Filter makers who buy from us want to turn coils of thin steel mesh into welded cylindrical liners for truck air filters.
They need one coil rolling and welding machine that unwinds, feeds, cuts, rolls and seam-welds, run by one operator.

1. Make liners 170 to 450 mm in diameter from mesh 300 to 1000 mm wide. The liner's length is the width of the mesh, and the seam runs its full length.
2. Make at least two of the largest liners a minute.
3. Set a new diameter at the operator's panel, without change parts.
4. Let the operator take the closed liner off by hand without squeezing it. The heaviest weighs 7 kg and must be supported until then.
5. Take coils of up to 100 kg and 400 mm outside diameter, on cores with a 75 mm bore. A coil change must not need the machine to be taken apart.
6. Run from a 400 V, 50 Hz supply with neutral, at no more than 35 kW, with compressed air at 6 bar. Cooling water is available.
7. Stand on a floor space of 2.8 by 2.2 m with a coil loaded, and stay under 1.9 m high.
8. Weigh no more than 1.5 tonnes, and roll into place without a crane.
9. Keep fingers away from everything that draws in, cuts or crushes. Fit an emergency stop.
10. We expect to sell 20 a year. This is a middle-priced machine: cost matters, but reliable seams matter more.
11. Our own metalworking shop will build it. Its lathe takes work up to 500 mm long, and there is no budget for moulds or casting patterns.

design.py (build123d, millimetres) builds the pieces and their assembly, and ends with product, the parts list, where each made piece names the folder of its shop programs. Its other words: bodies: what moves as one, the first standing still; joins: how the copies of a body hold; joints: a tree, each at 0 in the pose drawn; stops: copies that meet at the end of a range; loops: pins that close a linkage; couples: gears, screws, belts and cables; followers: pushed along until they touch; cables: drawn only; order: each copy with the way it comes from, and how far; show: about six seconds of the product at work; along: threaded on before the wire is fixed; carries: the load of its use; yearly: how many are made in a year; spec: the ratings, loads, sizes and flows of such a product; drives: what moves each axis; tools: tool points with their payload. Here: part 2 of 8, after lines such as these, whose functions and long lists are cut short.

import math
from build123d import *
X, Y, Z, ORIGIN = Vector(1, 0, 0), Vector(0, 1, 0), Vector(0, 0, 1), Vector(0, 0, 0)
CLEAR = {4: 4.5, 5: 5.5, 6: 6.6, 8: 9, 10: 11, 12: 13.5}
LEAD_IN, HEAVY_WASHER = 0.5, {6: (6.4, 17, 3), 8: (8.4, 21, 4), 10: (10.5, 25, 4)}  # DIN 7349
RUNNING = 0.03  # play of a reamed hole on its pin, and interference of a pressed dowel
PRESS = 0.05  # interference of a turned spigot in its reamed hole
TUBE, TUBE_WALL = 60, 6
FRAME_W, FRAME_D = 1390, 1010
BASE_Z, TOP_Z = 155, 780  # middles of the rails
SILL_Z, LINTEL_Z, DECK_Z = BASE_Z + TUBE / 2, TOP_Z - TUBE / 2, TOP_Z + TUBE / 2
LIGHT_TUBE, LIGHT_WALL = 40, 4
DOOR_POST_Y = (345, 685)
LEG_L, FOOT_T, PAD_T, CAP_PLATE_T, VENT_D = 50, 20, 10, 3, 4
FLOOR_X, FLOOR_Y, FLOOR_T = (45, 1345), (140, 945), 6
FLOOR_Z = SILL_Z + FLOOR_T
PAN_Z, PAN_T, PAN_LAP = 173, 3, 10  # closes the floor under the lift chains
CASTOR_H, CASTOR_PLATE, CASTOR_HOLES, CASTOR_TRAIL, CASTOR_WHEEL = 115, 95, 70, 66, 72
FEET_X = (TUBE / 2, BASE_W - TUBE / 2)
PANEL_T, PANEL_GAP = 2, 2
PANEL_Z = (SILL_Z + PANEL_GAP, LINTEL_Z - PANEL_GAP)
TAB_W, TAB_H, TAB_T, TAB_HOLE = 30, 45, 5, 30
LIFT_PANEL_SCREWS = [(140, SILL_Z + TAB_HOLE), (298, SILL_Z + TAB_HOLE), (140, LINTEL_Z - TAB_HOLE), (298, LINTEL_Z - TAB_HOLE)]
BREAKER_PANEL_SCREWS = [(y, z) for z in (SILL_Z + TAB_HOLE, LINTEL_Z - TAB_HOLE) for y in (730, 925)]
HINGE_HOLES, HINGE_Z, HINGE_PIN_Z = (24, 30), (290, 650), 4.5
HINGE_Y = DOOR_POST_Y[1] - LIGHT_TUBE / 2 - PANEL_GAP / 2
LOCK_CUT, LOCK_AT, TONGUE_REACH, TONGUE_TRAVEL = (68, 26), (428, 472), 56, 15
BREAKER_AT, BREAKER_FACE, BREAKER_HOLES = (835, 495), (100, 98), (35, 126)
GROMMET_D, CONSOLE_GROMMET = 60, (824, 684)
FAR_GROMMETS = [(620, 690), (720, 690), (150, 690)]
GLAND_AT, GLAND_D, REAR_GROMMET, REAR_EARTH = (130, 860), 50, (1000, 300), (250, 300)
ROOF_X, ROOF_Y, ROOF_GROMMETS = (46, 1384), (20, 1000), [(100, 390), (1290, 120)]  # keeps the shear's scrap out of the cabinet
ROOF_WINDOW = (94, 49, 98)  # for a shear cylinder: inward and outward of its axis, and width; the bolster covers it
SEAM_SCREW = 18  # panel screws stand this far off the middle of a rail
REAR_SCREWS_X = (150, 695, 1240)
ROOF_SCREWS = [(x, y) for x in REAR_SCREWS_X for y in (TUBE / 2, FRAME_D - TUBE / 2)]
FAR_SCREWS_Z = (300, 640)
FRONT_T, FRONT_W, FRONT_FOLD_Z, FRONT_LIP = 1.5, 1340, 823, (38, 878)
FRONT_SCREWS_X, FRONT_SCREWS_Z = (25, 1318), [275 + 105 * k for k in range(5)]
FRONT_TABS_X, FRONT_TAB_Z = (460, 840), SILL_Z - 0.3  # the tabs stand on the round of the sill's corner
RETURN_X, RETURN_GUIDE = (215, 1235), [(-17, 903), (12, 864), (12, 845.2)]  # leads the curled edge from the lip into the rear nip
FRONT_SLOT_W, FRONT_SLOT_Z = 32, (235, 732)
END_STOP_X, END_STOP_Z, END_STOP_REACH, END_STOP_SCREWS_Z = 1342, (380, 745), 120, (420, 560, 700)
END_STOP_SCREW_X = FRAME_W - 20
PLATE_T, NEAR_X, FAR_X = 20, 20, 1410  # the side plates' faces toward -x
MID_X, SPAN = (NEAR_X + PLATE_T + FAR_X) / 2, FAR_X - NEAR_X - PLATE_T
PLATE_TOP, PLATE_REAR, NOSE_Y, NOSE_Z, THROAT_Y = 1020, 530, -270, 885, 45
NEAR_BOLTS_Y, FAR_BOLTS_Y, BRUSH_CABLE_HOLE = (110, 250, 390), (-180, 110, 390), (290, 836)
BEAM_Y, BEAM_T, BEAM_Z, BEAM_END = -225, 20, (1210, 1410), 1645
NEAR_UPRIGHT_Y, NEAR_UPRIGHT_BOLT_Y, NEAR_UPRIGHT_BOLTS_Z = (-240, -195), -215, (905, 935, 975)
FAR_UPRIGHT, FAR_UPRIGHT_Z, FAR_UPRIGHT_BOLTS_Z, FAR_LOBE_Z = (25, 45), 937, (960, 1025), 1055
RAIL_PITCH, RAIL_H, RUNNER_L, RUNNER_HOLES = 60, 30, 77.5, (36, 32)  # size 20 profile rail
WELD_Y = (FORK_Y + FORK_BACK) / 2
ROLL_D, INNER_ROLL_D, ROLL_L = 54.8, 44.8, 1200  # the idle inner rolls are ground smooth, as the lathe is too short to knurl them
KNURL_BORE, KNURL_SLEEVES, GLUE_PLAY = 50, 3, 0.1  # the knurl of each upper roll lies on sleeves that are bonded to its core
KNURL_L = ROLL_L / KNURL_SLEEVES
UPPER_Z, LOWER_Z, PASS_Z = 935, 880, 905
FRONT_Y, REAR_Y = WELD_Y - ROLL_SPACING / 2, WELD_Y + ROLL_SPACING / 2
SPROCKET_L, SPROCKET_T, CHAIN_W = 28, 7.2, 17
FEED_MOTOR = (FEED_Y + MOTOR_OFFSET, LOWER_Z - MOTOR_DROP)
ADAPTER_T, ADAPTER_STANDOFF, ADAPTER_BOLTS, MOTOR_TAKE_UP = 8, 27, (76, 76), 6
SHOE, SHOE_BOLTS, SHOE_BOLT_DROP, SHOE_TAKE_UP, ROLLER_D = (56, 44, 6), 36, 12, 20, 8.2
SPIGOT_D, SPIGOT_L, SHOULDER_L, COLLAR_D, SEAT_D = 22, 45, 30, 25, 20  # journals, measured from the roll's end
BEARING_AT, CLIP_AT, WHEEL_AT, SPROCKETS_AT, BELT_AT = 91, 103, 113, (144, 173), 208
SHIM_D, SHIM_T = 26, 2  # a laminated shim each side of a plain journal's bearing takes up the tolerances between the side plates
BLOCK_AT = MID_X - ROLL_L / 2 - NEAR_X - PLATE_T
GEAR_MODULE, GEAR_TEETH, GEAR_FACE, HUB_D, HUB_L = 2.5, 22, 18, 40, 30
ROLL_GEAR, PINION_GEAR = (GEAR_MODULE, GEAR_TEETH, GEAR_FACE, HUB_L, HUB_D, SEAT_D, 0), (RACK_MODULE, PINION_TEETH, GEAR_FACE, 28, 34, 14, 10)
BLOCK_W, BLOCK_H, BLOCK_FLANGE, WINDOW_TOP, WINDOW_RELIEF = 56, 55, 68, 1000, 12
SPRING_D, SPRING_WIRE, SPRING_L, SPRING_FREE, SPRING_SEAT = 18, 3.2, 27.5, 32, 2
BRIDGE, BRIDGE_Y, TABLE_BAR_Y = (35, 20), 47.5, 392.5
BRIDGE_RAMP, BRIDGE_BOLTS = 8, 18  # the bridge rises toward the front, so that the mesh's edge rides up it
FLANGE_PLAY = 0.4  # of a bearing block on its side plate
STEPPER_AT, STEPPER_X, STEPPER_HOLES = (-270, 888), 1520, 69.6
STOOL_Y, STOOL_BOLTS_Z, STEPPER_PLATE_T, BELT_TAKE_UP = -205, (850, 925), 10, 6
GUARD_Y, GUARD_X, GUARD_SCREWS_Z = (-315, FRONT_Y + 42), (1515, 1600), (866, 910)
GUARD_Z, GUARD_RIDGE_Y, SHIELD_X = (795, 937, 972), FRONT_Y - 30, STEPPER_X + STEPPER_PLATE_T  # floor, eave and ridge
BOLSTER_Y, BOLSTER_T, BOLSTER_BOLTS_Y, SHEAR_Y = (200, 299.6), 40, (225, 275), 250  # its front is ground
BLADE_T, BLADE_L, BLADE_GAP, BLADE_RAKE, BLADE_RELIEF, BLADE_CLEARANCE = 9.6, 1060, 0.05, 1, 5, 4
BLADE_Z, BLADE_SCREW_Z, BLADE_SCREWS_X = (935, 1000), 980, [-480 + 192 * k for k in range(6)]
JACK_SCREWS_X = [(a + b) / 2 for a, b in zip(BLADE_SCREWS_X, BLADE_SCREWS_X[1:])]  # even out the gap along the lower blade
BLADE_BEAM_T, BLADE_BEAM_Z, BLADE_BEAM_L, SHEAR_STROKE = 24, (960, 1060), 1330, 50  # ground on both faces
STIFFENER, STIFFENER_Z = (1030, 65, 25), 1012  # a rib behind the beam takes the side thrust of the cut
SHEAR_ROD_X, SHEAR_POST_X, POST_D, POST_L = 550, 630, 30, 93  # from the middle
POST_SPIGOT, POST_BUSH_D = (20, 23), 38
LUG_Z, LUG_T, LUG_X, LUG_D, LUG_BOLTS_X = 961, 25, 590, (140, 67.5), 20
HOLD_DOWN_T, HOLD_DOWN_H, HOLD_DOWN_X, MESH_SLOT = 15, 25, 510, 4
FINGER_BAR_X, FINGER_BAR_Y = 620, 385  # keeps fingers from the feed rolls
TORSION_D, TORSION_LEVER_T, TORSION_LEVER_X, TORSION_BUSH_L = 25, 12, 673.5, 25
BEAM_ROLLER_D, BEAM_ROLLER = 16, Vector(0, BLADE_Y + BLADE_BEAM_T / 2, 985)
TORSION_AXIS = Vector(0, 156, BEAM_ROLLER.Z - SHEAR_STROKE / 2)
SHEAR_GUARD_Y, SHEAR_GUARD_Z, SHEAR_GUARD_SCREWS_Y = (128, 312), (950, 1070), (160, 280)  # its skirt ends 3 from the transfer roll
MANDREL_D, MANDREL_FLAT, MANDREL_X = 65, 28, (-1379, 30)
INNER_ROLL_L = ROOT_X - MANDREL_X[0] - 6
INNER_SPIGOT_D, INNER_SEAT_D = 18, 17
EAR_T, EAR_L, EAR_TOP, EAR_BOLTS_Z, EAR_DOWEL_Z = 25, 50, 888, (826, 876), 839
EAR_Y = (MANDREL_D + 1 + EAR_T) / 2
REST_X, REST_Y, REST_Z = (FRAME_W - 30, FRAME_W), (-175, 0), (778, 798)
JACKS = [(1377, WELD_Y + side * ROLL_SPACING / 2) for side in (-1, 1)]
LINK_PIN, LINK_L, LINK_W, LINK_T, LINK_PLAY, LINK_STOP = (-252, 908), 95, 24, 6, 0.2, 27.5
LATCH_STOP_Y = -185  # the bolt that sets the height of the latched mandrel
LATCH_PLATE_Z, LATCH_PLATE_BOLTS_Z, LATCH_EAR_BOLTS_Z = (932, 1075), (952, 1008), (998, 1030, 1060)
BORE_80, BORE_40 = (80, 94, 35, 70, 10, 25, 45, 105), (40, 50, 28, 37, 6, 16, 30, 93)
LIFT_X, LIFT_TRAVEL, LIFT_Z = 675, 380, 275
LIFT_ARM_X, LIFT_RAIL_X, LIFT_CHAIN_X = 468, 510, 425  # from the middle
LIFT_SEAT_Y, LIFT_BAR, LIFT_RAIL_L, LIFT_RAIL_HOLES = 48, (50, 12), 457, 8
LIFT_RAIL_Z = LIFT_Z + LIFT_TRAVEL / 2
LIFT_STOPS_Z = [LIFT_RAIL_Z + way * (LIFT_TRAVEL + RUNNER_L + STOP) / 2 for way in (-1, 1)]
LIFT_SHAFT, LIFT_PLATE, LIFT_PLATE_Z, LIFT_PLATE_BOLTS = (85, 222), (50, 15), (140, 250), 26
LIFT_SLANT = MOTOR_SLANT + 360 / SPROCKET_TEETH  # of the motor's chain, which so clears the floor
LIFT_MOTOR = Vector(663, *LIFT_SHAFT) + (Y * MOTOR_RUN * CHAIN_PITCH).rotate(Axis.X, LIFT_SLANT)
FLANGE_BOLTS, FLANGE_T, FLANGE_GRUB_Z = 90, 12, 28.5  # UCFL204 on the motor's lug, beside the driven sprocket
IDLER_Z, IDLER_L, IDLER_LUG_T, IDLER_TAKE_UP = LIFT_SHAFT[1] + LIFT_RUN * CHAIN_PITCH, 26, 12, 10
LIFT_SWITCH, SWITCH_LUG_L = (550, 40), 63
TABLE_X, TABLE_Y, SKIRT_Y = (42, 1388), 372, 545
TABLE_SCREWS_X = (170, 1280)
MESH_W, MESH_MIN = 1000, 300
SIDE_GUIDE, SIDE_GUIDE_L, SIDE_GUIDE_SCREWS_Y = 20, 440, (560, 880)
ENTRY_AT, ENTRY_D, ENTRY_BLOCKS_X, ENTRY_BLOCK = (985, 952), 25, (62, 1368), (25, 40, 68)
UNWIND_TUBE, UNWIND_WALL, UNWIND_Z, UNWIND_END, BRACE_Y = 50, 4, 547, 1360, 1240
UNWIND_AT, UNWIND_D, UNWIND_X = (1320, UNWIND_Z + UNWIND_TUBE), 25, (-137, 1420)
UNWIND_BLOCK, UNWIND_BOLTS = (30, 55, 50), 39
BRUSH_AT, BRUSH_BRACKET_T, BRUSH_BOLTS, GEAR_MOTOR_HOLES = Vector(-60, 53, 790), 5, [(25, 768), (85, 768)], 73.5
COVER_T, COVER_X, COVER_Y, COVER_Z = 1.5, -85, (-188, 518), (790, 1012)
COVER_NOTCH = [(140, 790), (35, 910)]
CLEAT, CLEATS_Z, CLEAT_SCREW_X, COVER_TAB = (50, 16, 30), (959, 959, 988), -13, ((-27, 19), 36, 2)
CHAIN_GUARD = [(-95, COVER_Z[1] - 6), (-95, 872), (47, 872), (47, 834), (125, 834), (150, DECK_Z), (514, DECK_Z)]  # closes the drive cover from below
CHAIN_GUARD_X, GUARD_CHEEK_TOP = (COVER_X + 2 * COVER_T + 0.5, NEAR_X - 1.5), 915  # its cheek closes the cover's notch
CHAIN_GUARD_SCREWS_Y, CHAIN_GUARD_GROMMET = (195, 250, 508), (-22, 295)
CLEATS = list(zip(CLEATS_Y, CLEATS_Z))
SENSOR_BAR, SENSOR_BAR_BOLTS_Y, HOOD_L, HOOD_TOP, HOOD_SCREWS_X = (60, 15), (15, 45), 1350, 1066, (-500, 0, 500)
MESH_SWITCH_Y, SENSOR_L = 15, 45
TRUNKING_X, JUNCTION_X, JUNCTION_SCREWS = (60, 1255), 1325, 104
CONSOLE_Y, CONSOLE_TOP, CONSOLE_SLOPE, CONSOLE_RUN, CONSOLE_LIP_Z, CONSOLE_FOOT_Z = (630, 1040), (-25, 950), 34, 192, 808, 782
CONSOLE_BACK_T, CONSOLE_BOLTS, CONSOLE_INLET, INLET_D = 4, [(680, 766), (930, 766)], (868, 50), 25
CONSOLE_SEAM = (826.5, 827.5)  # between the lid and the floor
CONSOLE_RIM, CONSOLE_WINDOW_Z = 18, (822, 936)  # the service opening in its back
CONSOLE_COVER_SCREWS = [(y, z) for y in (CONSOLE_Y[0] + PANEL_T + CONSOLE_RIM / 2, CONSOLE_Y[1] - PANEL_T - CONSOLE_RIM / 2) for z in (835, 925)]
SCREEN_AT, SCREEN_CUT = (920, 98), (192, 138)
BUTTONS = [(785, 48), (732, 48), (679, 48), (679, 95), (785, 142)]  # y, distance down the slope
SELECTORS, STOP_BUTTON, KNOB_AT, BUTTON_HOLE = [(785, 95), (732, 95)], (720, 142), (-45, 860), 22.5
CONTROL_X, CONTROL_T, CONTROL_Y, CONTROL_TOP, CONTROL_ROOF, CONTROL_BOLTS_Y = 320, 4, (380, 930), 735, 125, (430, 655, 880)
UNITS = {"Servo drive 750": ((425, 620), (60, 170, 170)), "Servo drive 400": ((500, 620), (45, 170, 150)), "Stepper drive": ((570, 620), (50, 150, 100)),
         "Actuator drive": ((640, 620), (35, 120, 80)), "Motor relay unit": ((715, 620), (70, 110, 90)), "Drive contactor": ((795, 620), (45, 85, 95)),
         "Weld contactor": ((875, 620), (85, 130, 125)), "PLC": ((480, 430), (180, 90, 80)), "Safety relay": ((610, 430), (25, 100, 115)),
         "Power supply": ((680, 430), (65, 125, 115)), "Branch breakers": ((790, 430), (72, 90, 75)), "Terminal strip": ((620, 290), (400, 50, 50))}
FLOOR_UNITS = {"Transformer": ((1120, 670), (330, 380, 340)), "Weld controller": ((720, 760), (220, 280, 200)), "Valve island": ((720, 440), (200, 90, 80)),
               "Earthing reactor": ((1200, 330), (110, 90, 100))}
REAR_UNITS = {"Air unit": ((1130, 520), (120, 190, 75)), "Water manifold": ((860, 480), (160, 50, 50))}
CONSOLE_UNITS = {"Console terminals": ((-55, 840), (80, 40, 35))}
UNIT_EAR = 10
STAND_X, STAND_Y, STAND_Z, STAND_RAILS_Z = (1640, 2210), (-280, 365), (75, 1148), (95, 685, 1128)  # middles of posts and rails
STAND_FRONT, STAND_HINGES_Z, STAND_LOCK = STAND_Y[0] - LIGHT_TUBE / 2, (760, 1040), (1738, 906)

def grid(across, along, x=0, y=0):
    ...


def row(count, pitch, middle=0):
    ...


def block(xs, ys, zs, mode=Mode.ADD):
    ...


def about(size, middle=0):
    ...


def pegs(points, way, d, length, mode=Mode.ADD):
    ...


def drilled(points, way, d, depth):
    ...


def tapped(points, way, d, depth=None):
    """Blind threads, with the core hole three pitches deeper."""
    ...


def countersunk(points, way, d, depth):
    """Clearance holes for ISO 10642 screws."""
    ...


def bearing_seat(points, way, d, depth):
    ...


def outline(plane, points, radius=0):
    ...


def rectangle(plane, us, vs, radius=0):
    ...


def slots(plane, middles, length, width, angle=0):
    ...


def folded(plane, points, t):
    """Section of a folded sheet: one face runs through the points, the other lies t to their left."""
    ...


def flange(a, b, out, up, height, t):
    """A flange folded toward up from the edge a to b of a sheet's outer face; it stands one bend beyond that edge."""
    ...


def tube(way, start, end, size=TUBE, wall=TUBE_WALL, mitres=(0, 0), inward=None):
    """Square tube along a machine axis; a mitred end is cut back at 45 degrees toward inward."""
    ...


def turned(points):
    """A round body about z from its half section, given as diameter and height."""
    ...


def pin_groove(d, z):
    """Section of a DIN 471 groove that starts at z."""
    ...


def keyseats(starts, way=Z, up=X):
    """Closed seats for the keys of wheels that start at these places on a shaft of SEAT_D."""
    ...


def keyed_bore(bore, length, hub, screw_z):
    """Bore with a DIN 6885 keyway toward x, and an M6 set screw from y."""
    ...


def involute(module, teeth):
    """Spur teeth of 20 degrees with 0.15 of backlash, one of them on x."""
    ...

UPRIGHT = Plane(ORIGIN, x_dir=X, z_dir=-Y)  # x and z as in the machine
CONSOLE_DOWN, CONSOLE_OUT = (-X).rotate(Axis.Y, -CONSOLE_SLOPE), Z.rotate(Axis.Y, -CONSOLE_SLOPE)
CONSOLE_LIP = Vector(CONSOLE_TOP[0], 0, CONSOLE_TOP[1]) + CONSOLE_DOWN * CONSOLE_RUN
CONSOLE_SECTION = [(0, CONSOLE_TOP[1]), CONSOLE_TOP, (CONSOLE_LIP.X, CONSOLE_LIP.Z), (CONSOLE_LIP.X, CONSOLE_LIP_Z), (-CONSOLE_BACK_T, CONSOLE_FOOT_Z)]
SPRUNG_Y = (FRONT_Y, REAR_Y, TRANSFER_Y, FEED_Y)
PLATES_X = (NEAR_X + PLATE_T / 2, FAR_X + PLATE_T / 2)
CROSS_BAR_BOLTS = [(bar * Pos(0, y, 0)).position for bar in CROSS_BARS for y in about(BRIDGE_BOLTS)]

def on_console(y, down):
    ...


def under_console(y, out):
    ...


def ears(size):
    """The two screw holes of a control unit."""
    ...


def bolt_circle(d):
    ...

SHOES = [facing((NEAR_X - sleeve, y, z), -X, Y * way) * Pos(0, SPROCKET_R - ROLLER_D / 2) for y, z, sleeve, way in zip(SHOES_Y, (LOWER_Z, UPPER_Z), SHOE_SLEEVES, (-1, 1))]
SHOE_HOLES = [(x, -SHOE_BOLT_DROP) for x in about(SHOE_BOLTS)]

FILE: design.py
def post(front=(), side=()):
    """A post with M5 holes toward the front at (x, z), and toward the far end at z."""
    with BuildPart() as bar:
        add(tube(Z, SILL_Z, LINTEL_Z))
        if front:
            drilled([(x, -TUBE / 2, z) for x, z in front], Y, 5, TUBE_WALL)
        if side:
            drilled([(TUBE / 2, 0, z) for z in side], -X, 5, TUBE_WALL)
    return bar.part


def make_front_post():
    return post(front=[(FRONT_SCREWS_X[0] - FEET_X[0], z) for z in FRONT_SCREWS_Z])


def make_inner_post():
    return post(front=[(FRONT_SCREWS_X[1] - FEET_X[1], z) for z in FRONT_SCREWS_Z])


def make_corner_post():
    return post(front=[(END_STOP_SCREW_X - FRAME_W + TUBE / 2, z) for z in END_STOP_SCREWS_Z], side=FAR_SCREWS_Z)


def make_near_rear_post():
    return post()


def make_far_rear_post():
    return post(side=FAR_SCREWS_Z)


def make_door_post():
    return tube(Z, SILL_Z, LINTEL_Z, LIGHT_TUBE, LIGHT_WALL)


def make_hinge_post():
    with BuildPart() as bar:
        add(make_door_post())
        drilled([(-LIGHT_TUBE / 2, HINGE_Y + HINGE_HOLES[0] / 2 - DOOR_POST_Y[1], z) for at in HINGE_Z for z in about(HINGE_HOLES[1], at)], X, 4, LIGHT_WALL)
    return bar.part


def make_leg():
    return tube(Z, 0, LEG_L)


def make_foot_plate():
    with BuildPart() as plate:
        extrude(rectangle(Plane.XY, about(TUBE), about(TUBE), TUBE_WALL + 1), amount=FOOT_T)
        drilled([ORIGIN], Z, 16, FOOT_T)
    return plate.part


def tube_cap(size, wall):
    with BuildPart() as cap:
        extrude(rectangle(Plane.XY, about(size), about(size), wall + 1), amount=CAP_PLATE_T)
        drilled([(0, -size / 4, 0)], Z, VENT_D, CAP_PLATE_T)  # vent for welding and coating
    return cap.part


def make_outrigger_cap():
    return tube_cap(TUBE, TUBE_WALL)


def make_castor_pad():
    with BuildPart() as pad:
        extrude(rectangle(Plane.XY, about(CASTOR_PLATE), about(CASTOR_PLATE), 6), amount=PAD_T)
        drilled(grid(CASTOR_HOLES, CASTOR_HOLES), Z, 8, PAD_T)
    return pad.part


def make_floor_plate():
    with BuildPart() as plate:
        extrude(rectangle(Plane.XY, FLOOR_X, FLOOR_Y, 5), amount=FLOOR_T)
        drilled([GLAND_AT], Z, GLAND_D + 0.3, FLOOR_T)
        drilled([(CONTROL_X + 28, y) for y in CONTROL_BOLTS_Y], Z, 6, FLOOR_T)
        drilled([p for (x, y), (w, h, _) in FLOOR_UNITS.values() for p in grid(w - 30, h + 2 * UNIT_EAR, x, y)], Z, 6, FLOOR_T)
    return plate.part


def make_floor_bearer():
    return tube(X, TUBE, FRAME_W - TUBE, LIGHT_TUBE, LIGHT_WALL)


def make_rest_bar():
    with BuildPart() as bar:
        block(REST_X, REST_Y, REST_Z)
        drilled([(*p, REST_Z[0]) for p in JACKS], Z, 10, REST_Z[1] - REST_Z[0])
    return bar.part


def make_chain_pan():
    with BuildPart() as pan:
        extrude(rectangle(Plane.XY, (TUBE, FRAME_W - TUBE), (TUBE, FLOOR_Y[0] + PAN_LAP)), amount=PAN_T)
    return pan.part


def make_panel_tab():
    with BuildPart() as tab:
        extrude(rectangle(Plane.YZ, about(TAB_W), (0, TAB_H)), amount=TAB_T)
        drilled([(0, 0, TAB_HOLE)], X, 5, TAB_T)
    return tab.part


def keeper(post_face, lock):
    """The door shuts against it, and the lock's tongue slides behind it."""
    with BuildPart() as tab:
        extrude(rectangle(Plane.XY, (post_face - lock, TONGUE_TRAVEL - TONGUE_REACH - 2), about(TAB_W)), amount=-TAB_T)
    return tab.part


def make_door_keeper():
    return keeper(DOOR_POST_Y[0] + LIGHT_TUBE / 2, LOCK_AT[0])


def make_stand_keeper():
    return keeper(STAND_X[0] + LIGHT_TUBE / 2, STAND_LOCK[0])


def make_lift_rail_bar():
    with BuildPart() as bar:
        block(about(LIFT_BAR[0]), (0, LIFT_BAR[1]), (SILL_Z, LINTEL_Z))
        drilled([(0, 0, z) for z in row(LIFT_RAIL_HOLES, RAIL_PITCH, LIFT_RAIL_Z)], Y, 5, LIFT_BAR[1])
        drilled([(0, 0, z) for z in LIFT_STOPS_Z], Y, 6, LIFT_BAR[1])
    return bar.part


def make_idler_lug():
    with BuildPart() as lug:
        extrude(outline(Plane.YZ, [(TUBE, IDLER_Z - 25), (TUBE + 50, IDLER_Z - 25), (TUBE + 50, IDLER_Z + 35), (TUBE + 20, DECK_Z - 10), (TUBE, DECK_Z - 10)]), amount=IDLER_LUG_T)
        extrude(slots(Plane.YZ, [(LIFT_SHAFT[0], IDLER_Z + IDLER_TAKE_UP / 2)], IDLER_TAKE_UP, CLEAR[12], 90), amount=IDLER_LUG_T, mode=Mode.SUBTRACT)
    return lug.part


def make_lift_motor_lug():
    """Stands on the sill and the floor, and carries the motor in slots and the shaft's middle bearing; the shaft drops into its notch."""
    (y, z), notch = LIFT_SHAFT, SEAT_D + 10
    front, step, rear, top = y - FLANGE_BOLTS / 2 - 16, LIFT_MOTOR.Y - 52, LIFT_MOTOR.Y + 58, LIFT_MOTOR.Z + 55
    slid = LIFT_MOTOR + (Y * MOTOR_TAKE_UP / 2).rotate(Axis.X, LIFT_SLANT)
    with BuildPart() as lug:
        extrude(outline(Plane.YZ, [(front, SILL_Z), (FLOOR_Y[0] - 1, SILL_Z), (FLOOR_Y[0] - 1, FLOOR_Z), (rear, FLOOR_Z), (rear, top), (step, top), (step - 20, z + 30), (front, z + 30)]), amount=PAD_T)
        extrude(slots(Plane.YZ, [(y, z + 20)], 40, notch, 90), amount=PAD_T, mode=Mode.SUBTRACT)
        extrude(slots(Plane.YZ, [(slid.Y, slid.Z)], MOTOR_TAKE_UP, 37, LIFT_SLANT), amount=PAD_T, mode=Mode.SUBTRACT)
        extrude(slots(Plane.YZ, grid(GEAR_MOTOR_HOLES, GEAR_MOTOR_HOLES, slid.Y, slid.Z), MOTOR_TAKE_UP, CLEAR[8], LIFT_SLANT), amount=PAD_T, mode=Mode.SUBTRACT)
        drilled([(0, at, z) for at in about(FLANGE_BOLTS, y)], X, 10, PAD_T)
    return lug.part


def make_switch_lug():
    with BuildPart() as lug:
        extrude(rectangle(UPRIGHT, about(TAB_W), (-SWITCH_LUG_L, 15)), amount=TAB_T, dir=Y)
        drilled([ORIGIN], Y, 8, TAB_T)
    return lug.part


def make_unwinder_arm():
    with BuildPart() as arm:
        add(tube(Y, FRAME_D, UNWIND_END, UNWIND_TUBE, UNWIND_WALL))
        drilled([(0, y, UNWIND_TUBE / 2) for y in about(UNWIND_BOLTS, UNWIND_AT[0])], -Z, CLEAR[6], UNWIND_TUBE)
    return arm.part


def make_unwinder_brace():
    return tube(Y, 0, (BRACE_Y - FRAME_D) * math.sqrt(2), LIGHT_TUBE, LIGHT_WALL, (1, 1), Z)


def make_arm_cap():
    return tube_cap(UNWIND_TUBE, UNWIND_WALL)


# ---------------------------------------------------------------- panels, table and covers


def make_lift_panel():
    with BuildPart() as panel:
        extrude(rectangle(Plane.YZ, (TUBE + PANEL_GAP, DOOR_POST_Y[0] - LIGHT_TUBE / 2 - PANEL_GAP), PANEL_Z, 5), amount=PANEL_T)
        drilled([(0, *p) for p in LIFT_PANEL_SCREWS], X, CLEAR[5], PANEL_T)
        drilled([(0, *LIFT_SHAFT)], X, SEAT_D + 10, PANEL_T)
    return panel.part


def make_breaker_panel():
    with BuildPart() as panel:
        extrude(rectangle(Plane.YZ, (DOOR_POST_Y[1] + LIGHT_TUBE / 2 + PANEL_GAP, FRAME_D - TUBE - PANEL_GAP), PANEL_Z, 5), amount=PANEL_T)
        drilled([(0, *p) for p in BREAKER_PANEL_SCREWS], X, CLEAR[5], PANEL_T)
        drilled([(0, *p) for p in grid(*BREAKER_HOLES, *BREAKER_AT)], X, CLEAR[4], PANEL_T)
        drilled([(0, *CONSOLE_GROMMET)], X, GROMMET_D, PANEL_T)
        block((0, PANEL_T), about(BREAKER_FACE[0] + 1, BREAKER_AT[0]), about(BREAKER_FACE[1] + 1, BREAKER_AT[1]), Mode.SUBTRACT)
    return panel.part


def make_side_door():
    with BuildPart() as door:
        extrude(rectangle(Plane.YZ, (DOOR_POST_Y[0] + LIGHT_TUBE / 2 + PANEL_GAP, HINGE_Y - PANEL_GAP / 2), PANEL_Z, 5), amount=PANEL_T)
        drilled([(0, HINGE_Y - HINGE_HOLES[0] / 2, z) for at in HINGE_Z for z in about(HINGE_HOLES[1], at)], X, CLEAR[4], PANEL_T)
        block((0, PANEL_T), about(LOCK_CUT[0], LOCK_AT[0]), about(LOCK_CUT[1], LOCK_AT[1]), Mode.SUBTRACT)
    return door.part


def make_rear_panel():
    with BuildPart() as panel:
        extrude(rectangle(UPRIGHT, (TUBE - 2, FRAME_W - TUBE + 2), (BASE_Z, TOP_Z - 5), 5), amount=PANEL_T, dir=Y)
        drilled([(x, 0, z) for x in REAR_SCREWS_X for z in (BASE_Z + SEAM_SCREW, TOP_Z - SEAM_SCREW)], Y, CLEAR[5], PANEL_T)
        drilled([(x, 0, z + dz) for (x, z), size in REAR_UNITS.values() for _, dz in ears(size)], Y, CLEAR[4], PANEL_T)
        drilled([(REAR_GROMMET[0], 0, REAR_GROMMET[1])], Y, GROMMET_D, PANEL_T)
        drilled([(REAR_EARTH[0], 0, REAR_EARTH[1])], Y, CLEAR[6], PANEL_T)
        extrude(slots(UPRIGHT, [(x, z) for x in row(3, 130, 400) for z in row(8, 20, 560)], 90, 6), amount=PANEL_T, dir=Y, mode=Mode.SUBTRACT)  # vents
    return panel.part


def make_far_panel():
    notch_y, notch_z = LIFT_SHAFT[0] + LIFT_PLATE[0] / 2 + 2, LIFT_PLATE_Z[1] + 5
    with BuildPart() as panel:
        extrude(outline(Plane.YZ, [(10, notch_z), (notch_y, notch_z), (notch_y, BASE_Z), (FRAME_D - 10, BASE_Z), (FRAME_D - 10, PANEL_Z[1]), (10, PANEL_Z[1])], 4), amount=PANEL_T)
        drilled([(0, y, z) for y in (TUBE / 2, FRAME_D - TUBE / 2) for z in FAR_SCREWS_Z], X, CLEAR[5], PANEL_T)
        drilled([(0, *p) for p in FAR_GROMMETS], X, GROMMET_D, PANEL_T)
        extrude(slots(Plane.YZ, [(y, z) for y in row(3, 130, 450) for z in row(6, 20, 300)], 90, 6), amount=PANEL_T, mode=Mode.SUBTRACT)  # vents
    return panel.part


def make_cabinet_roof():
    inward, outward, width = ROOF_WINDOW
    with BuildPart() as roof:
        extrude(rectangle(Plane.XY, ROOF_X, ROOF_Y, 5), amount=PANEL_T)
        for side in (-1, 1):
            block([MID_X + side * (SHEAR_ROD_X + reach) for reach in (-inward, outward)], about(width, SHEAR_Y), (0, PANEL_T), Mode.SUBTRACT)
        drilled(ROOF_GROMMETS, Z, GROMMET_D, PANEL_T)
        drilled(ROOF_SCREWS, Z, CLEAR[5], PANEL_T)
    return roof.part


def make_front_sheet():
    with BuildPart() as sheet:
        extrude(folded(Plane.YZ, [(0, PANEL_Z[0]), (0, FRONT_FOLD_Z), FRONT_LIP], FRONT_T), amount=FRONT_W)
        drilled([(x, 0, z) for x in FRONT_SCREWS_X for z in FRONT_SCREWS_Z] + [(x, 0, FRONT_TAB_Z + TAB_HOLE) for x in FRONT_TABS_X], -Y, CLEAR[5], FRONT_T)
        for side in (-1, 1):
            block(about(FRONT_SLOT_W, LIFT_X + side * LIFT_ARM_X), (-FRONT_T, 0), FRONT_SLOT_Z, Mode.SUBTRACT)
    return sheet.part


def make_return_guide():
    with BuildPart() as guide:
        extrude(folded(Plane.YZ.offset(RETURN_X[0]), RETURN_GUIDE, FRONT_T), amount=RETURN_X[1] - RETURN_X[0], dir=X)
    return guide.part


def make_end_stop():
    with BuildPart() as sheet:
        extrude(folded(Plane.XY.offset(END_STOP_Z[0]), [(FRAME_W - 4, 0), (END_STOP_X, 0), (END_STOP_X, -END_STOP_REACH)], PANEL_T), amount=END_STOP_Z[1] - END_STOP_Z[0])
        fillet(sheet.edges().filter_by(Axis.X).group_by(Axis.Y)[0], 15)
        drilled([(END_STOP_SCREW_X, 0, z) for z in END_STOP_SCREWS_Z], -Y, CLEAR[5], PANEL_T)
    return sheet.part

def make_table():
    bend = 2 * PANEL_T
    x0, x1, y1 = TABLE_X[0] + bend, TABLE_X[1] - bend, FRAME_D + PANEL_T - bend
    with BuildPart() as table:
        extrude(outline(Plane.XY, [(x0, TABLE_Y), (x1, TABLE_Y), (x1, y1), (x0, y1)]), amount=-PANEL_T)
        flange((x0, y1), (x1, y1), Y, -Z, PASS_Z - TOP_Z, PANEL_T)
        for x, out in ((x0, -X), (x1, X)):
            flange((x, SKIRT_Y), (x, y1), out, -Z, PASS_Z - DECK_Z - 1, PANEL_T)
            block(about(2 * bend, x), (SKIRT_Y - 2, SKIRT_Y + 1), (-PANEL_T, 0), Mode.SUBTRACT)  # bend relief
        drilled([(x, TABLE_BAR_Y) for x in TABLE_SCREWS_X], -Z, CLEAR[5], PANEL_T)
        drilled([(x, FINGER_BAR_Y) for x in about(2 * FINGER_BAR_X, MID_X)], -Z, CLEAR[6], PANEL_T)
        drilled([(x, FRAME_D, TOP_Z + SEAM_SCREW - PASS_Z) for x in REAR_SCREWS_X], Y, CLEAR[5], PANEL_T)
        drilled([(x, y) for x in ENTRY_BLOCKS_X for y in about(20, ENTRY_AT[0])], -Z, CLEAR[6], PANEL_T)
        middles = [(MID_X + side * ((MESH_W + MESH_MIN) / 4 + SIDE_GUIDE / 2), y) for side in (-1, 1) for y in SIDE_GUIDE_SCREWS_Y]
        extrude(slots(Plane.XY, middles, (MESH_W - MESH_MIN) / 2, CLEAR[8]), amount=-PANEL_T, mode=Mode.SUBTRACT)
    return table.part


def make_side_guide():
    with BuildPart() as bar:
        block(about(SIDE_GUIDE), about(SIDE_GUIDE_L, sum(SIDE_GUIDE_SCREWS_Y) / 2), (0, SIDE_GUIDE))
        drilled([(0, y) for y in SIDE_GUIDE_SCREWS_Y], Z, CLEAR[8], SIDE_GUIDE)
    return bar.part


def make_guide_nut_bar():
    with BuildPart() as bar:
        block(about(SIDE_GUIDE), (SIDE_GUIDE_SCREWS_Y[0] - 15, SIDE_GUIDE_SCREWS_Y[1] + 15), (-10, 0))
        drilled([(0, y) for y in SIDE_GUIDE_SCREWS_Y], -Z, 8, 10)
    return bar.part


def make_entry_block():
    w, d, h = ENTRY_BLOCK
    with BuildPart() as piece:
        block(about(w), about(d), (0, h))
        drilled([(-w / 2, 0, ENTRY_AT[1] - PASS_Z)], X, ENTRY_D + RUNNING, w)
        tapped([(0, y) for y in about(20)], Z, 6)
        drilled([(0, 0, h)], -Z, 6, h + PASS_Z - ENTRY_AT[1])
    return piece.part


def make_entry_bar():
    with BuildPart() as bar:
        pegs([X * (ENTRY_BLOCKS_X[0] - ENTRY_BLOCK[0] / 2)], X, ENTRY_D, ENTRY_BLOCKS_X[1] - ENTRY_BLOCKS_X[0] + ENTRY_BLOCK[0])
    return bar.part


def make_drive_cover():
    bend, depth = 2 * COVER_T, NEAR_X - 1 - COVER_X
    y0, y1, z0, z1, z2 = COVER_Y[0] + bend, COVER_Y[1] - bend, COVER_Z[0], COVER_NOTCH[1][1], COVER_Z[1] - bend
    with BuildPart() as cover:
        extrude(outline(Plane.YZ, [(y0, z1), (y0, z2), (y1, z2), (y1, z0), *COVER_NOTCH]), amount=COVER_T)
        flange((0, y0, z2), (0, y1, z2), Z, X, depth, COVER_T)
        flange((0, y0, z1), (0, y0, z2), -Y, X, depth, COVER_T)
        flange((0, y1, DECK_Z + 1), (0, y1, z2), Y, X, depth, COVER_T)
        block((0, COVER_T), about(2 * bend, y1), (DECK_Z - 1, DECK_Z + 2), Mode.SUBTRACT)  # bend relief
        drilled([(CLEAT_SCREW_X - COVER_X, COVER_Y[0], CLEATS_Z[0] + 7)], Y, CLEAR[5], COVER_Y[1] - COVER_Y[0])
    return cover.part


def make_cover_tab():
    xs, h, t = COVER_TAB
    with BuildPart() as tab:
        extrude(rectangle(UPRIGHT, xs, about(h), 1), amount=t)
        drilled([X * CLEAT_SCREW_X], -Y, CLEAR[5], t)
    return tab.part


def make_chain_guard():
    with BuildPart() as guard:
        extrude(folded(Plane.YZ.offset(CHAIN_GUARD_X[0]), CHAIN_GUARD, COVER_T), amount=CHAIN_GUARD_X[1] - CHAIN_GUARD_X[0], dir=X)
        drilled([(TUBE / 2 - SEAM_SCREW, y, DECK_Z) for y in CHAIN_GUARD_SCREWS_Y], Z, CLEAR[5], COVER_T)
        drilled([(*CHAIN_GUARD_GROMMET, DECK_Z)], Z, INLET_D, COVER_T)
        drilled([(CLEAT_SCREW_X, CHAIN_GUARD[0][0], CLEATS_Z[2] + 7)], Y, CLEAR[5], COVER_T)
        block((-1, NEAR_X), (FRONT_LIP[0] - 8, FRONT_LIP[0] - 1), about(6, CHAIN_GUARD[1][1] + 1), Mode.SUBTRACT)  # for the lip of the front sheet
    return guard.part


def make_guard_cheek():
    edge = CHAIN_GUARD[1:5]
    with BuildPart() as cheek:
        extrude(outline(Plane.YZ, [*edge, (edge[-1][0], GUARD_CHEEK_TOP), (edge[0][0], GUARD_CHEEK_TOP)], 3), amount=-COVER_T)
    return cheek.part


def make_cover_cleat():
    with BuildPart() as cleat:
        block((-CLEAT[0], 0), about(CLEAT[1]), about(CLEAT[2]))
        drilled([(0, 0, -7)], -X, CLEAR[6], CLEAT[0])
        drilled([(CLEAT_SCREW_X - NEAR_X, -CLEAT[1] / 2, 7)], Y, 5, CLEAT[1])
    return cleat.part


def make_belt_guard():
    bend, depth = 2 * COVER_T, GUARD_X[1] - GUARD_X[0]
    y0, y1, z0 = GUARD_Y[0] - COVER_T + bend, GUARD_Y[1] + COVER_T - bend, GUARD_Z[0]
    eave, ridge = Vector(0, y0, GUARD_Z[1]), Vector(0, GUARD_RIDGE_Y, GUARD_Z[2])
    with BuildPart() as guard:
        extrude(outline(Plane.YZ, [(y0, z0), (y1, z0), (y1, ridge.Z), (ridge.Y, ridge.Z), (y0, eave.Z)]), amount=-COVER_T)
        flange((0, y0, z0), eave, -Y, -X, depth, COVER_T)
        flange((0, y0, z0), (0, y1, z0), -Z, -X, depth, COVER_T)
        flange(eave, ridge, (ridge - eave).normalized().rotate(Axis.X, 90), -X, depth, COVER_T)
        flange(ridge, (0, y1, ridge.Z), Z, -X, depth, COVER_T)
        flange((0, y1, z0), (0, y1, ridge.Z), Y, -X, depth, COVER_T)
        drilled([(STEPPER_X + STEPPER_PLATE_T / 2 - GUARD_X[1], GUARD_Y[0], z) for z in GUARD_SCREWS_Z], -Y, CLEAR[5], COVER_T)
    return guard.part


def make_belt_shield():
    """Closes the belt guard toward the rolls, and leaves it room to move with the motor."""
    (y0, y1), (floor, eave, ridge) = about(GUARD_Y[1] - GUARD_Y[0] - BELT_TAKE_UP, sum(GUARD_Y) / 2), GUARD_Z
    with BuildPart() as shield:
        extrude(outline(Plane.YZ, [(y0, floor), (y1, floor), (y1, ridge), (GUARD_RIDGE_Y, ridge), (y0, eave)], 3), amount=COVER_T)
        drilled([(0, *STEPPER_AT), (0, FRONT_Y, UPPER_Z)], X, SEAT_D + 6, COVER_T)
        drilled([(0, STOOL_Y, z) for z in STOOL_BOLTS_Z], X, CLEAR[8], COVER_T)
    return shield.part


def make_sensor_bar():
    w, t = SENSOR_BAR
    with BuildPart() as bar:
        block(about(SPAN + 2 * PLATE_T), (0, w), (0, t))
        drilled([(x - MID_X, y) for x in PLATES_X for y in SENSOR_BAR_BOLTS_Y], Z, CLEAR[8], t)
        drilled([(0, MESH_SWITCH_Y)], Z, 8, t)
        tapped([(x, w, t / 2) for x in HOOD_SCREWS_X], -Y, 5)
        tapped([(x - MID_X, 0, t / 2) for x in about(JUNCTION_SCREWS, JUNCTION_X)], Y, 4)
    return bar.part


def make_sensor_hood():
    w, t = SENSOR_BAR
    top = HOOD_TOP - PLATE_TOP
    with BuildPart() as hood:
        extrude(folded(Plane.YZ, [(w + COVER_T, 0), (w + COVER_T, t + 7), (35, top), (0, top), (0, t + 1)], COVER_T), amount=HOOD_L / 2, both=True)
        drilled([(x, w, t / 2) for x in HOOD_SCREWS_X], Y, CLEAR[5], COVER_T)
    return hood.part


def console_sheet(section):
    extrude(folded(UPRIGHT.offset(-CONSOLE_Y[0] - PANEL_T), section, PANEL_T), amount=CONSOLE_Y[1] - CONSOLE_Y[0] - 2 * PANEL_T, dir=Y)


def make_console_shell():
    with BuildPart() as shell:
        console_sheet([*CONSOLE_SECTION[:3], (CONSOLE_LIP.X, CONSOLE_SEAM[1])])
        drilled([on_console(*p).position for p in (*BUTTONS, *SELECTORS, STOP_BUTTON)], -CONSOLE_OUT, BUTTON_HOLE, PANEL_T)
        with Locations(on_console(*SCREEN_AT)):
            Box(*SCREEN_CUT, 4 * PANEL_T, mode=Mode.SUBTRACT)
    return shell.part


def make_console_floor():
    with BuildPart() as floor:
        console_sheet([(CONSOLE_LIP.X, CONSOLE_SEAM[0]), *CONSOLE_SECTION[3:]])
        with Locations(under_console(*CONSOLE_INLET)):
            Cylinder(INLET_D / 2, 4 * PANEL_T, mode=Mode.SUBTRACT)
    return floor.part


def console_side(holes, d):
    with BuildPart() as side:
        extrude(outline(UPRIGHT, [*CONSOLE_SECTION, (0, CONSOLE_FOOT_Z)]), amount=PANEL_T, dir=Y)
        drilled([(x, 0, z) for x, z in holes], Y, d, PANEL_T)
    return side.part


def make_console_front_side():
    return console_side([KNOB_AT], BUTTON_HOLE)


def make_console_rear_side():
    return console_side([(x, z + dz) for (x, z), size in CONSOLE_UNITS.values() for _, dz in ears(size)], CLEAR[4])


def make_console_back():
    front, rear = CONSOLE_Y[0] + PANEL_T, CONSOLE_Y[1] - PANEL_T
    with BuildPart() as back:
        extrude(rectangle(Plane.YZ, (front, rear), (LINTEL_Z + 4, CONSOLE_TOP[1] - PANEL_T)), amount=-CONSOLE_BACK_T)
        extrude(rectangle(Plane.YZ, (front + CONSOLE_RIM, rear - CONSOLE_RIM), CONSOLE_WINDOW_Z, 5), amount=-CONSOLE_BACK_T, mode=Mode.SUBTRACT)
        drilled([(0, *p) for p in CONSOLE_BOLTS], -X, CLEAR[6], CONSOLE_BACK_T)
        drilled([(0, *p) for p in CONSOLE_COVER_SCREWS], -X, 4, CONSOLE_BACK_T)
    return back.part


def make_console_cover():
    with BuildPart() as cover:
        extrude(rectangle(Plane.YZ, (CONSOLE_Y[0] + PANEL_T, CONSOLE_Y[1] - PANEL_T), (DECK_Z + PANEL_T, CONSOLE_TOP[1] - PANEL_T), 3), amount=PANEL_T)
        drilled([(0, *p) for p in CONSOLE_COVER_SCREWS], X, CLEAR[4], PANEL_T)
    return cover.part


def make_control_plate():
    """Its upper flange stiffens it and shields the terminals."""
    with BuildPart() as plate:
        extrude(folded(UPRIGHT.offset(-CONTROL_Y[0]), [(-CONTROL_ROOF, CONTROL_TOP), (0, CONTROL_TOP), (0, FLOOR_Z), (45, FLOOR_Z)], CONTROL_T), amount=CONTROL_Y[1] - CONTROL_Y[0], dir=Y)
        drilled([(28, y, FLOOR_Z) for y in CONTROL_BOLTS_Y], Z, CLEAR[6], CONTROL_T)
        drilled([(0, y, z + dz) for (y, z), size in UNITS.values() for _, dz in ears(size)], X, 4, CONTROL_T)
    return plate.part


def make_brush_bracket():
    t = BRUSH_BRACKET_T
    with BuildPart() as bracket:
        extrude(folded(UPRIGHT, [(-48, t), (-BRUSH_AT.X, t), (-BRUSH_AT.X, -38)][::-1], t), amount=48, both=True)
        drilled([ORIGIN], Z, 36.5, t)
        drilled(grid(GEAR_MOTOR_HOLES, GEAR_MOTOR_HOLES), Z, CLEAR[6], t)
        drilled([(-BRUSH_AT.X, y - BRUSH_AT.Y, z - BRUSH_AT.Z) for y, z in BRUSH_BOLTS], -X, CLEAR[6], t)
    return bracket.part


# ---------------------------------------------------------------- side plates and rolls


def window(y):
    """From where to where the window of a pair of rolls reaches, in y and z."""
    return about(BLOCK_W + 0.2, y), ((UPPER_Z if y < 0 else LOWER_Z) - BLOCK_H / 2, WINDOW_TOP)


def side_plate_features(bolts_y):
    """What both side plates have: windows for the bearing blocks, and holes for all that spans the machine."""
    for y in SPRUNG_Y:
        block((0, PLATE_T), *window(y), Mode.SUBTRACT)
        drilled([(0, side, z) for side in window(y)[0] for z in window(y)[1]], X, WINDOW_RELIEF, PLATE_T)
    drilled([(PLATE_T / 2, y, PLATE_TOP) for y in SPRUNG_Y], -Z, 10, PLATE_TOP - WINDOW_TOP)
    tapped([(PLATE_T / 2, y, PLATE_TOP) for y in SENSOR_BAR_BOLTS_Y], -Z, 8)
    tapped([(PLATE_T / 2, y, DECK_Z) for y in bolts_y], Z, 10)
    drilled([(0, y, PASS_Z - BOLSTER_T / 2) for y in BOLSTER_BOLTS_Y], X, CLEAR[10], PLATE_T)
    drilled([(0, SHEAR_Y, PASS_Z - BOLSTER_T / 2)], X, 8 - RUNNING, PLATE_T)
    drilled(CROSS_BAR_BOLTS, X, CLEAR[6], PLATE_T)
    tapped([(PLATE_T / 2, y, PLATE_TOP) for y in SHEAR_GUARD_SCREWS_Y], -Z, 6)
    bearing_seat([TORSION_AXIS + X * PLATE_T], -X, TORSION_D + 3, PLATE_T)


def make_near_side_plate():
    with BuildPart() as plate:
        extrude(outline(Plane.YZ, [(NOSE_Y, NOSE_Z), (THROAT_Y, NOSE_Z), (THROAT_Y, DECK_Z), (PLATE_REAR, DECK_Z), (PLATE_REAR, PLATE_TOP), (NOSE_Y, PLATE_TOP)], 5), amount=PLATE_T)
        side_plate_features(NEAR_BOLTS_Y)
        extrude(slots(Plane.YZ, [(FEED_MOTOR[0] + MOTOR_TAKE_UP / 2, FEED_MOTOR[1])], MOTOR_TAKE_UP, 82), amount=PLATE_T, mode=Mode.SUBTRACT)
        drilled([(0, p.Y, p.Z) for shoe in SHOES for hole in SHOE_HOLES for p in [(shoe * Pos(*hole)).position]], X, 8, PLATE_T)
        drilled([(0, *BRUSH_CABLE_HOLE)], X, 22, PLATE_T)
        drilled([(0, *p) for p in grid(*ADAPTER_BOLTS, *FEED_MOTOR)], X, 8, PLATE_T)
        drilled([(0, NEAR_UPRIGHT_BOLT_Y, z) for z in NEAR_UPRIGHT_BOLTS_Z], X, 10, PLATE_T)
        drilled([(0, y, z - 7) for y, z in CLEATS], X, 6, PLATE_T)
        drilled([(0, *LINK_PIN)], X, 12 + RUNNING, PLATE_T)
        tapped([(PLATE_T / 2, NOSE_Y, z) for z in LATCH_PLATE_BOLTS_Z], Y, 10)
        tapped([(PLATE_T / 2, LATCH_STOP_Y, NOSE_Z)], Z, 10)
    return plate.part


def make_far_side_plate():
    notch = about(MANDREL_D + 2, WELD_Y)
    with BuildPart() as plate:
        extrude(outline(Plane.YZ, [(BEAM_Y, DECK_Z), (notch[0], DECK_Z), (notch[0], 890), (notch[1], 890), (notch[1], DECK_Z), (PLATE_REAR, DECK_Z), (PLATE_REAR, PLATE_TOP),
                                   (BEAM_Y + 70, PLATE_TOP), (BEAM_Y + 45, FAR_LOBE_Z), (BEAM_Y, FAR_LOBE_Z)], 5), amount=PLATE_T)
        side_plate_features(FAR_BOLTS_Y)
        drilled([(0, WELD_Y + side * EAR_Y, z) for side in (-1, 1) for z in EAR_BOLTS_Z], X, CLEAR[8], PLATE_T)
        drilled([(0, y, EAR_DOWEL_Z) for y in about(2 * EAR_Y, WELD_Y)], X, 6 - RUNNING, PLATE_T)
        drilled([(0, STOOL_Y, z) for z in STOOL_BOLTS_Z], X, 8, PLATE_T)
        tapped([(PLATE_T / 2, BEAM_Y, z) for z in FAR_UPRIGHT_BOLTS_Z], Y, 10)
    return plate.part


def cross_bar(table):
    with BuildPart() as bar:
        block(about(SPAN), about(BRIDGE[0]), about(BRIDGE[1]))
        for side in (-1, 1):
            tapped([(side * SPAN / 2, y, 0) for y in about(BRIDGE_BOLTS)], X * -side, 6, 18)
        if table:
            tapped([(x - MID_X, 0, BRIDGE[1] / 2) for x in TABLE_SCREWS_X], -Z, 5, 11)
            drilled([(x, FINGER_BAR_Y - TABLE_BAR_Y, BRIDGE[1] / 2) for x in about(2 * FINGER_BAR_X)], -Z, 6, BRIDGE[1])
    return bar.part


def make_bridge_bar():
    return cross_bar(False)


def make_table_bar():
    return cross_bar(True)


def roll(d, length, spigot):
    with BuildPart() as bar:
        pegs([X * -length / 2], X, d, length)
        for side in (-1, 1):
            drilled([X * side * length / 2], X * -side, spigot, SPIGOT_L + 5)
    return bar.part


def make_roll():
    return roll(ROLL_D, ROLL_L, SPIGOT_D)


def make_roll_core():
    return roll(KNURL_BORE - GLUE_PLAY, ROLL_L, SPIGOT_D)


def make_knurled_sleeve():
    """Diamond knurl of 1 mm pitch all along."""
    with BuildPart() as sleeve:
        turned([(KNURL_BORE, 0), (ROLL_D, 0), (ROLL_D, KNURL_L), (KNURL_BORE, KNURL_L)])
    return sleeve.part


def make_inner_roll():
    return roll(INNER_ROLL_D, INNER_ROLL_L, INNER_SPIGOT_D)


def journal(end, wheels=(), shim=0):
    """Pressed into a roll's end; it carries a 6004 bearing behind a DIN 471 circlip, and keyed wheels."""
    spigot, c, shoulder = SPIGOT_D + PRESS, LEAD_IN, BEARING_AT - shim
    with BuildPart() as shaft:
        turned([(0, -SPIGOT_L), (spigot - 2, -SPIGOT_L), (spigot, 1 - SPIGOT_L), (spigot, 0), (30, 0), (30, SHOULDER_L), (COLLAR_D, SHOULDER_L), (COLLAR_D, shoulder - c), (COLLAR_D - 2 * c, shoulder),
                (SEAT_D, shoulder), *pin_groove(SEAT_D, CLIP_AT + shim), (SEAT_D, end - 1), (SEAT_D - 2, end), (0, end)])
        if wheels:
            keyseats(wheels)
    return shaft.part


def make_plain_journal():
    return journal(CLIP_AT + SHIM_T + 6, shim=SHIM_T)


def make_gear_journal():
    return journal(WHEEL_AT + HUB_L, [WHEEL_AT])


def make_chain_journal():
    return journal(SPROCKETS_AT[1] + SPROCKET_L + 1, [WHEEL_AT, *SPROCKETS_AT])


def make_belt_journal():
    return journal(BELT_AT + HUB_L, [BELT_AT])


def make_inner_journal():
    spigot = INNER_SPIGOT_D + PRESS
    with BuildPart() as shaft:
        turned([(0, -SPIGOT_L), (spigot - 2, -SPIGOT_L), (spigot, 1 - SPIGOT_L), (spigot, 0), (22, 0), (22, 3), (INNER_SEAT_D, 3), (INNER_SEAT_D, 20), (INNER_SEAT_D - 2, 21), (0, 21)])
    return shaft.part


def make_bearing_block():
    """Slides in a window of a side plate; z = 0 is the plate's inner face."""
    top, seat = PLATE_T + 6, BEARING_AT - BLOCK_AT
    with BuildPart() as piece:
        block(about(BLOCK_H), about(BLOCK_W), (-3, top))
        block(about(BLOCK_H), about(BLOCK_FLANGE), (PLATE_T + FLANGE_PLAY, top))
        drilled([Z * top], -Z, 36, top + 3)
        bearing_seat([Z * top], -Z, 42, top - seat)
        drilled([(BLOCK_H / 2, 0, PLATE_T / 2)], -X, SPRING_D + 0.5, SPRING_SEAT)
    return piece.part


def make_roll_spring():
    with BuildPart() as spring:
        pegs([ORIGIN], Z, SPRING_D, SPRING_L)
        drilled([ORIGIN], Z, SPRING_D - 2 * SPRING_WIRE, SPRING_L)
    return spring.part


def make_spring_pad():
    with BuildPart() as pad:
        turned([(0, -5), (10, -5), (11, -4.5), (11, 0), (19, 0), (19, 5.5), (18, 6), (10.5, 6), (10.5, 4), (0, 4)])
    return pad.part


def spur_gear(module, teeth, face, length, hub, bore, teeth_at):
    with BuildPart() as gear:
        pegs([ORIGIN], Z, hub, length)
        with BuildSketch(Plane.XY.offset(teeth_at)):
            add(involute(module, teeth))
        extrude(amount=face)
        keyed_bore(bore, length, hub, (length - face) / 2 if teeth_at else (length + face) / 2)
    return gear.part


def make_roll_gear():
    return spur_gear(*ROLL_GEAR)


def make_feed_motor_plate():
    front, rear = about(ADAPTER_BOLTS[0] + 22)
    with BuildPart() as plate:
        extrude(rectangle(Plane.XY, about(ADAPTER_BOLTS[1] + 22), (front - MOTOR_TAKE_UP, rear), 8), amount=ADAPTER_T)
        drilled([ORIGIN], Z, 60.3, ADAPTER_T)
        drilled(bolt_circle(70), Z, CLEAR[6], ADAPTER_T)
        extrude(slots(Plane.XY, grid(*ADAPTER_BOLTS[::-1], 0, -MOTOR_TAKE_UP / 2), MOTOR_TAKE_UP, CLEAR[8], 90), amount=ADAPTER_T, mode=Mode.SUBTRACT)
    return plate.part


def make_chain_shoe():
    w, h, t = SHOE
    with BuildPart() as shoe:
        extrude(rectangle(Plane.XY, about(w), (-h, 0), 8), amount=t)
        extrude(slots(Plane.XY, [(x, y - SHOE_TAKE_UP / 2) for x, y in SHOE_HOLES], SHOE_TAKE_UP, CLEAR[8], 90), amount=t, mode=Mode.SUBTRACT)
    return shoe.part


def make_stepper_stool():
    with BuildPart() as stool:
        block((FAR_X + PLATE_T, STEPPER_X), about(25), (STOOL_BOLTS_Z[0] - 12.5, STOOL_BOLTS_Z[1] + 12.5))
        drilled([(STEPPER_X, 0, z) for z in STOOL_BOLTS_Z], -X, CLEAR[8], STEPPER_X - FAR_X - PLATE_T)
    return stool.part


def make_stepper_plate():
    t = STEPPER_PLATE_T
    with BuildPart() as plate:
        extrude(rectangle(Plane.YZ, (GUARD_Y[0], STOOL_Y + 18), (STEPPER_AT[1] - 53, STEPPER_AT[1] + 50), 3), amount=t)
        drilled([(0, *STEPPER_AT)], X, 73.3, t)
        drilled([(0, *p) for p in grid(STEPPER_HOLES, STEPPER_HOLES, *STEPPER_AT)], X, 6, t)
        extrude(slots(Plane.YZ, [(STOOL_Y, z) for z in STOOL_BOLTS_Z], BELT_TAKE_UP, CLEAR[8]), amount=t, mode=Mode.SUBTRACT)
        tapped([(t / 2, GUARD_Y[0], z) for z in GUARD_SCREWS_Z], Y, 5, 8)
    return plate.part


# ---------------------------------------------------------------- shear


def make_bolster():
    (front, rear), t = [y - SHEAR_Y for y in BOLSTER_Y], BOLSTER_T
    with BuildPart() as bar:
        block(about(SPAN), (front, rear), (-t, 0))
        for side in (-1, 1):
            tapped([(side * SPAN / 2, y - SHEAR_Y, -t / 2) for y in BOLSTER_BOLTS_Y], X * -side, 10)
            drilled([(side * SPAN / 2, 0, -t / 2)], X * -side, 8 + RUNNING, 16)
            drilled([(side * SHEAR_ROD_X, 0)], -Z, BORE_80[6] + 1, t)
            countersunk(grid(BORE_80[3], BORE_80[3], side * SHEAR_ROD_X), -Z, 10, t)
            bearing_seat([(side * SHEAR_POST_X, 0)], -Z, POST_BUSH_D, t)
            tapped([(side * HOLD_DOWN_X, 0)], -Z, 6, 18)
        tapped([(x, front, -t / 2) for x in BLADE_SCREWS_X], Y, 8)
    return bar.part


def make_lower_blade():
    with BuildPart() as blade:
        extrude(outline(Plane.YZ, [(0, -BOLSTER_T), (BLADE_T, -BOLSTER_T), (BLADE_T, -BLADE_T * math.tan(math.radians(BLADE_CLEARANCE))), (0, 0)]), amount=BLADE_L / 2, both=True)
        countersunk([(x, 0, -BOLSTER_T / 2) for x in BLADE_SCREWS_X], Y, 8, BLADE_T)
        drilled([(x, 0, -BOLSTER_T / 2) for x in JACK_SCREWS_X], Y, 6, BLADE_T)
    return blade.part


def make_upper_blade():
    """Its cutting edge, on the face toward the lower blade, rises by the rake and is relieved toward the front."""
    with BuildPart() as blade:
        block(about(BLADE_L), (-BLADE_T, 0), BLADE_Z)
        split(bisect_by=Plane((-BLADE_L / 2, 0, BLADE_Z[0]), z_dir=Z.rotate(Axis.X, -BLADE_RELIEF).rotate(Axis.Y, -BLADE_RAKE)), keep=Keep.TOP)
        drilled([(x, 0, BLADE_SCREW_Z) for x in BLADE_SCREWS_X], -Y, CLEAR[8], BLADE_T)
    return blade.part

def make_blade_beam():
    with BuildPart() as beam:
        extrude(rectangle(UPRIGHT, about(BLADE_BEAM_L), BLADE_BEAM_Z, 5), amount=BLADE_BEAM_T, dir=Y)
        drilled([(x, 0, BLADE_SCREW_Z) for x in BLADE_SCREWS_X], Y, 8, BLADE_BEAM_T)
        drilled([(x, 0, STIFFENER_Z) for x in BLADE_SCREWS_X], Y, CLEAR[10], BLADE_BEAM_T)
        drilled([(x, 0, LUG_Z + LUG_T / 2) for side in (-1, 1) for x in about(LUG_BOLTS_X * 2, side * LUG_X)], Y, CLEAR[10], BLADE_BEAM_T)
        for side in (-1, 1):  # for KR16 cam followers: reamed 6 for the plain shank, M6 behind it
            tapped([(side * BLADE_BEAM_L / 2, BLADE_BEAM_T / 2, BEAM_ROLLER.Z)], X * -side, 6, 19)
    return beam.part


def make_beam_stiffener():
    length, w, t = STIFFENER
    with BuildPart() as rib:
        block(about(length), (0, w), about(t))
        tapped([X * x for x in BLADE_SCREWS_X], Y, 10)
    return rib.part
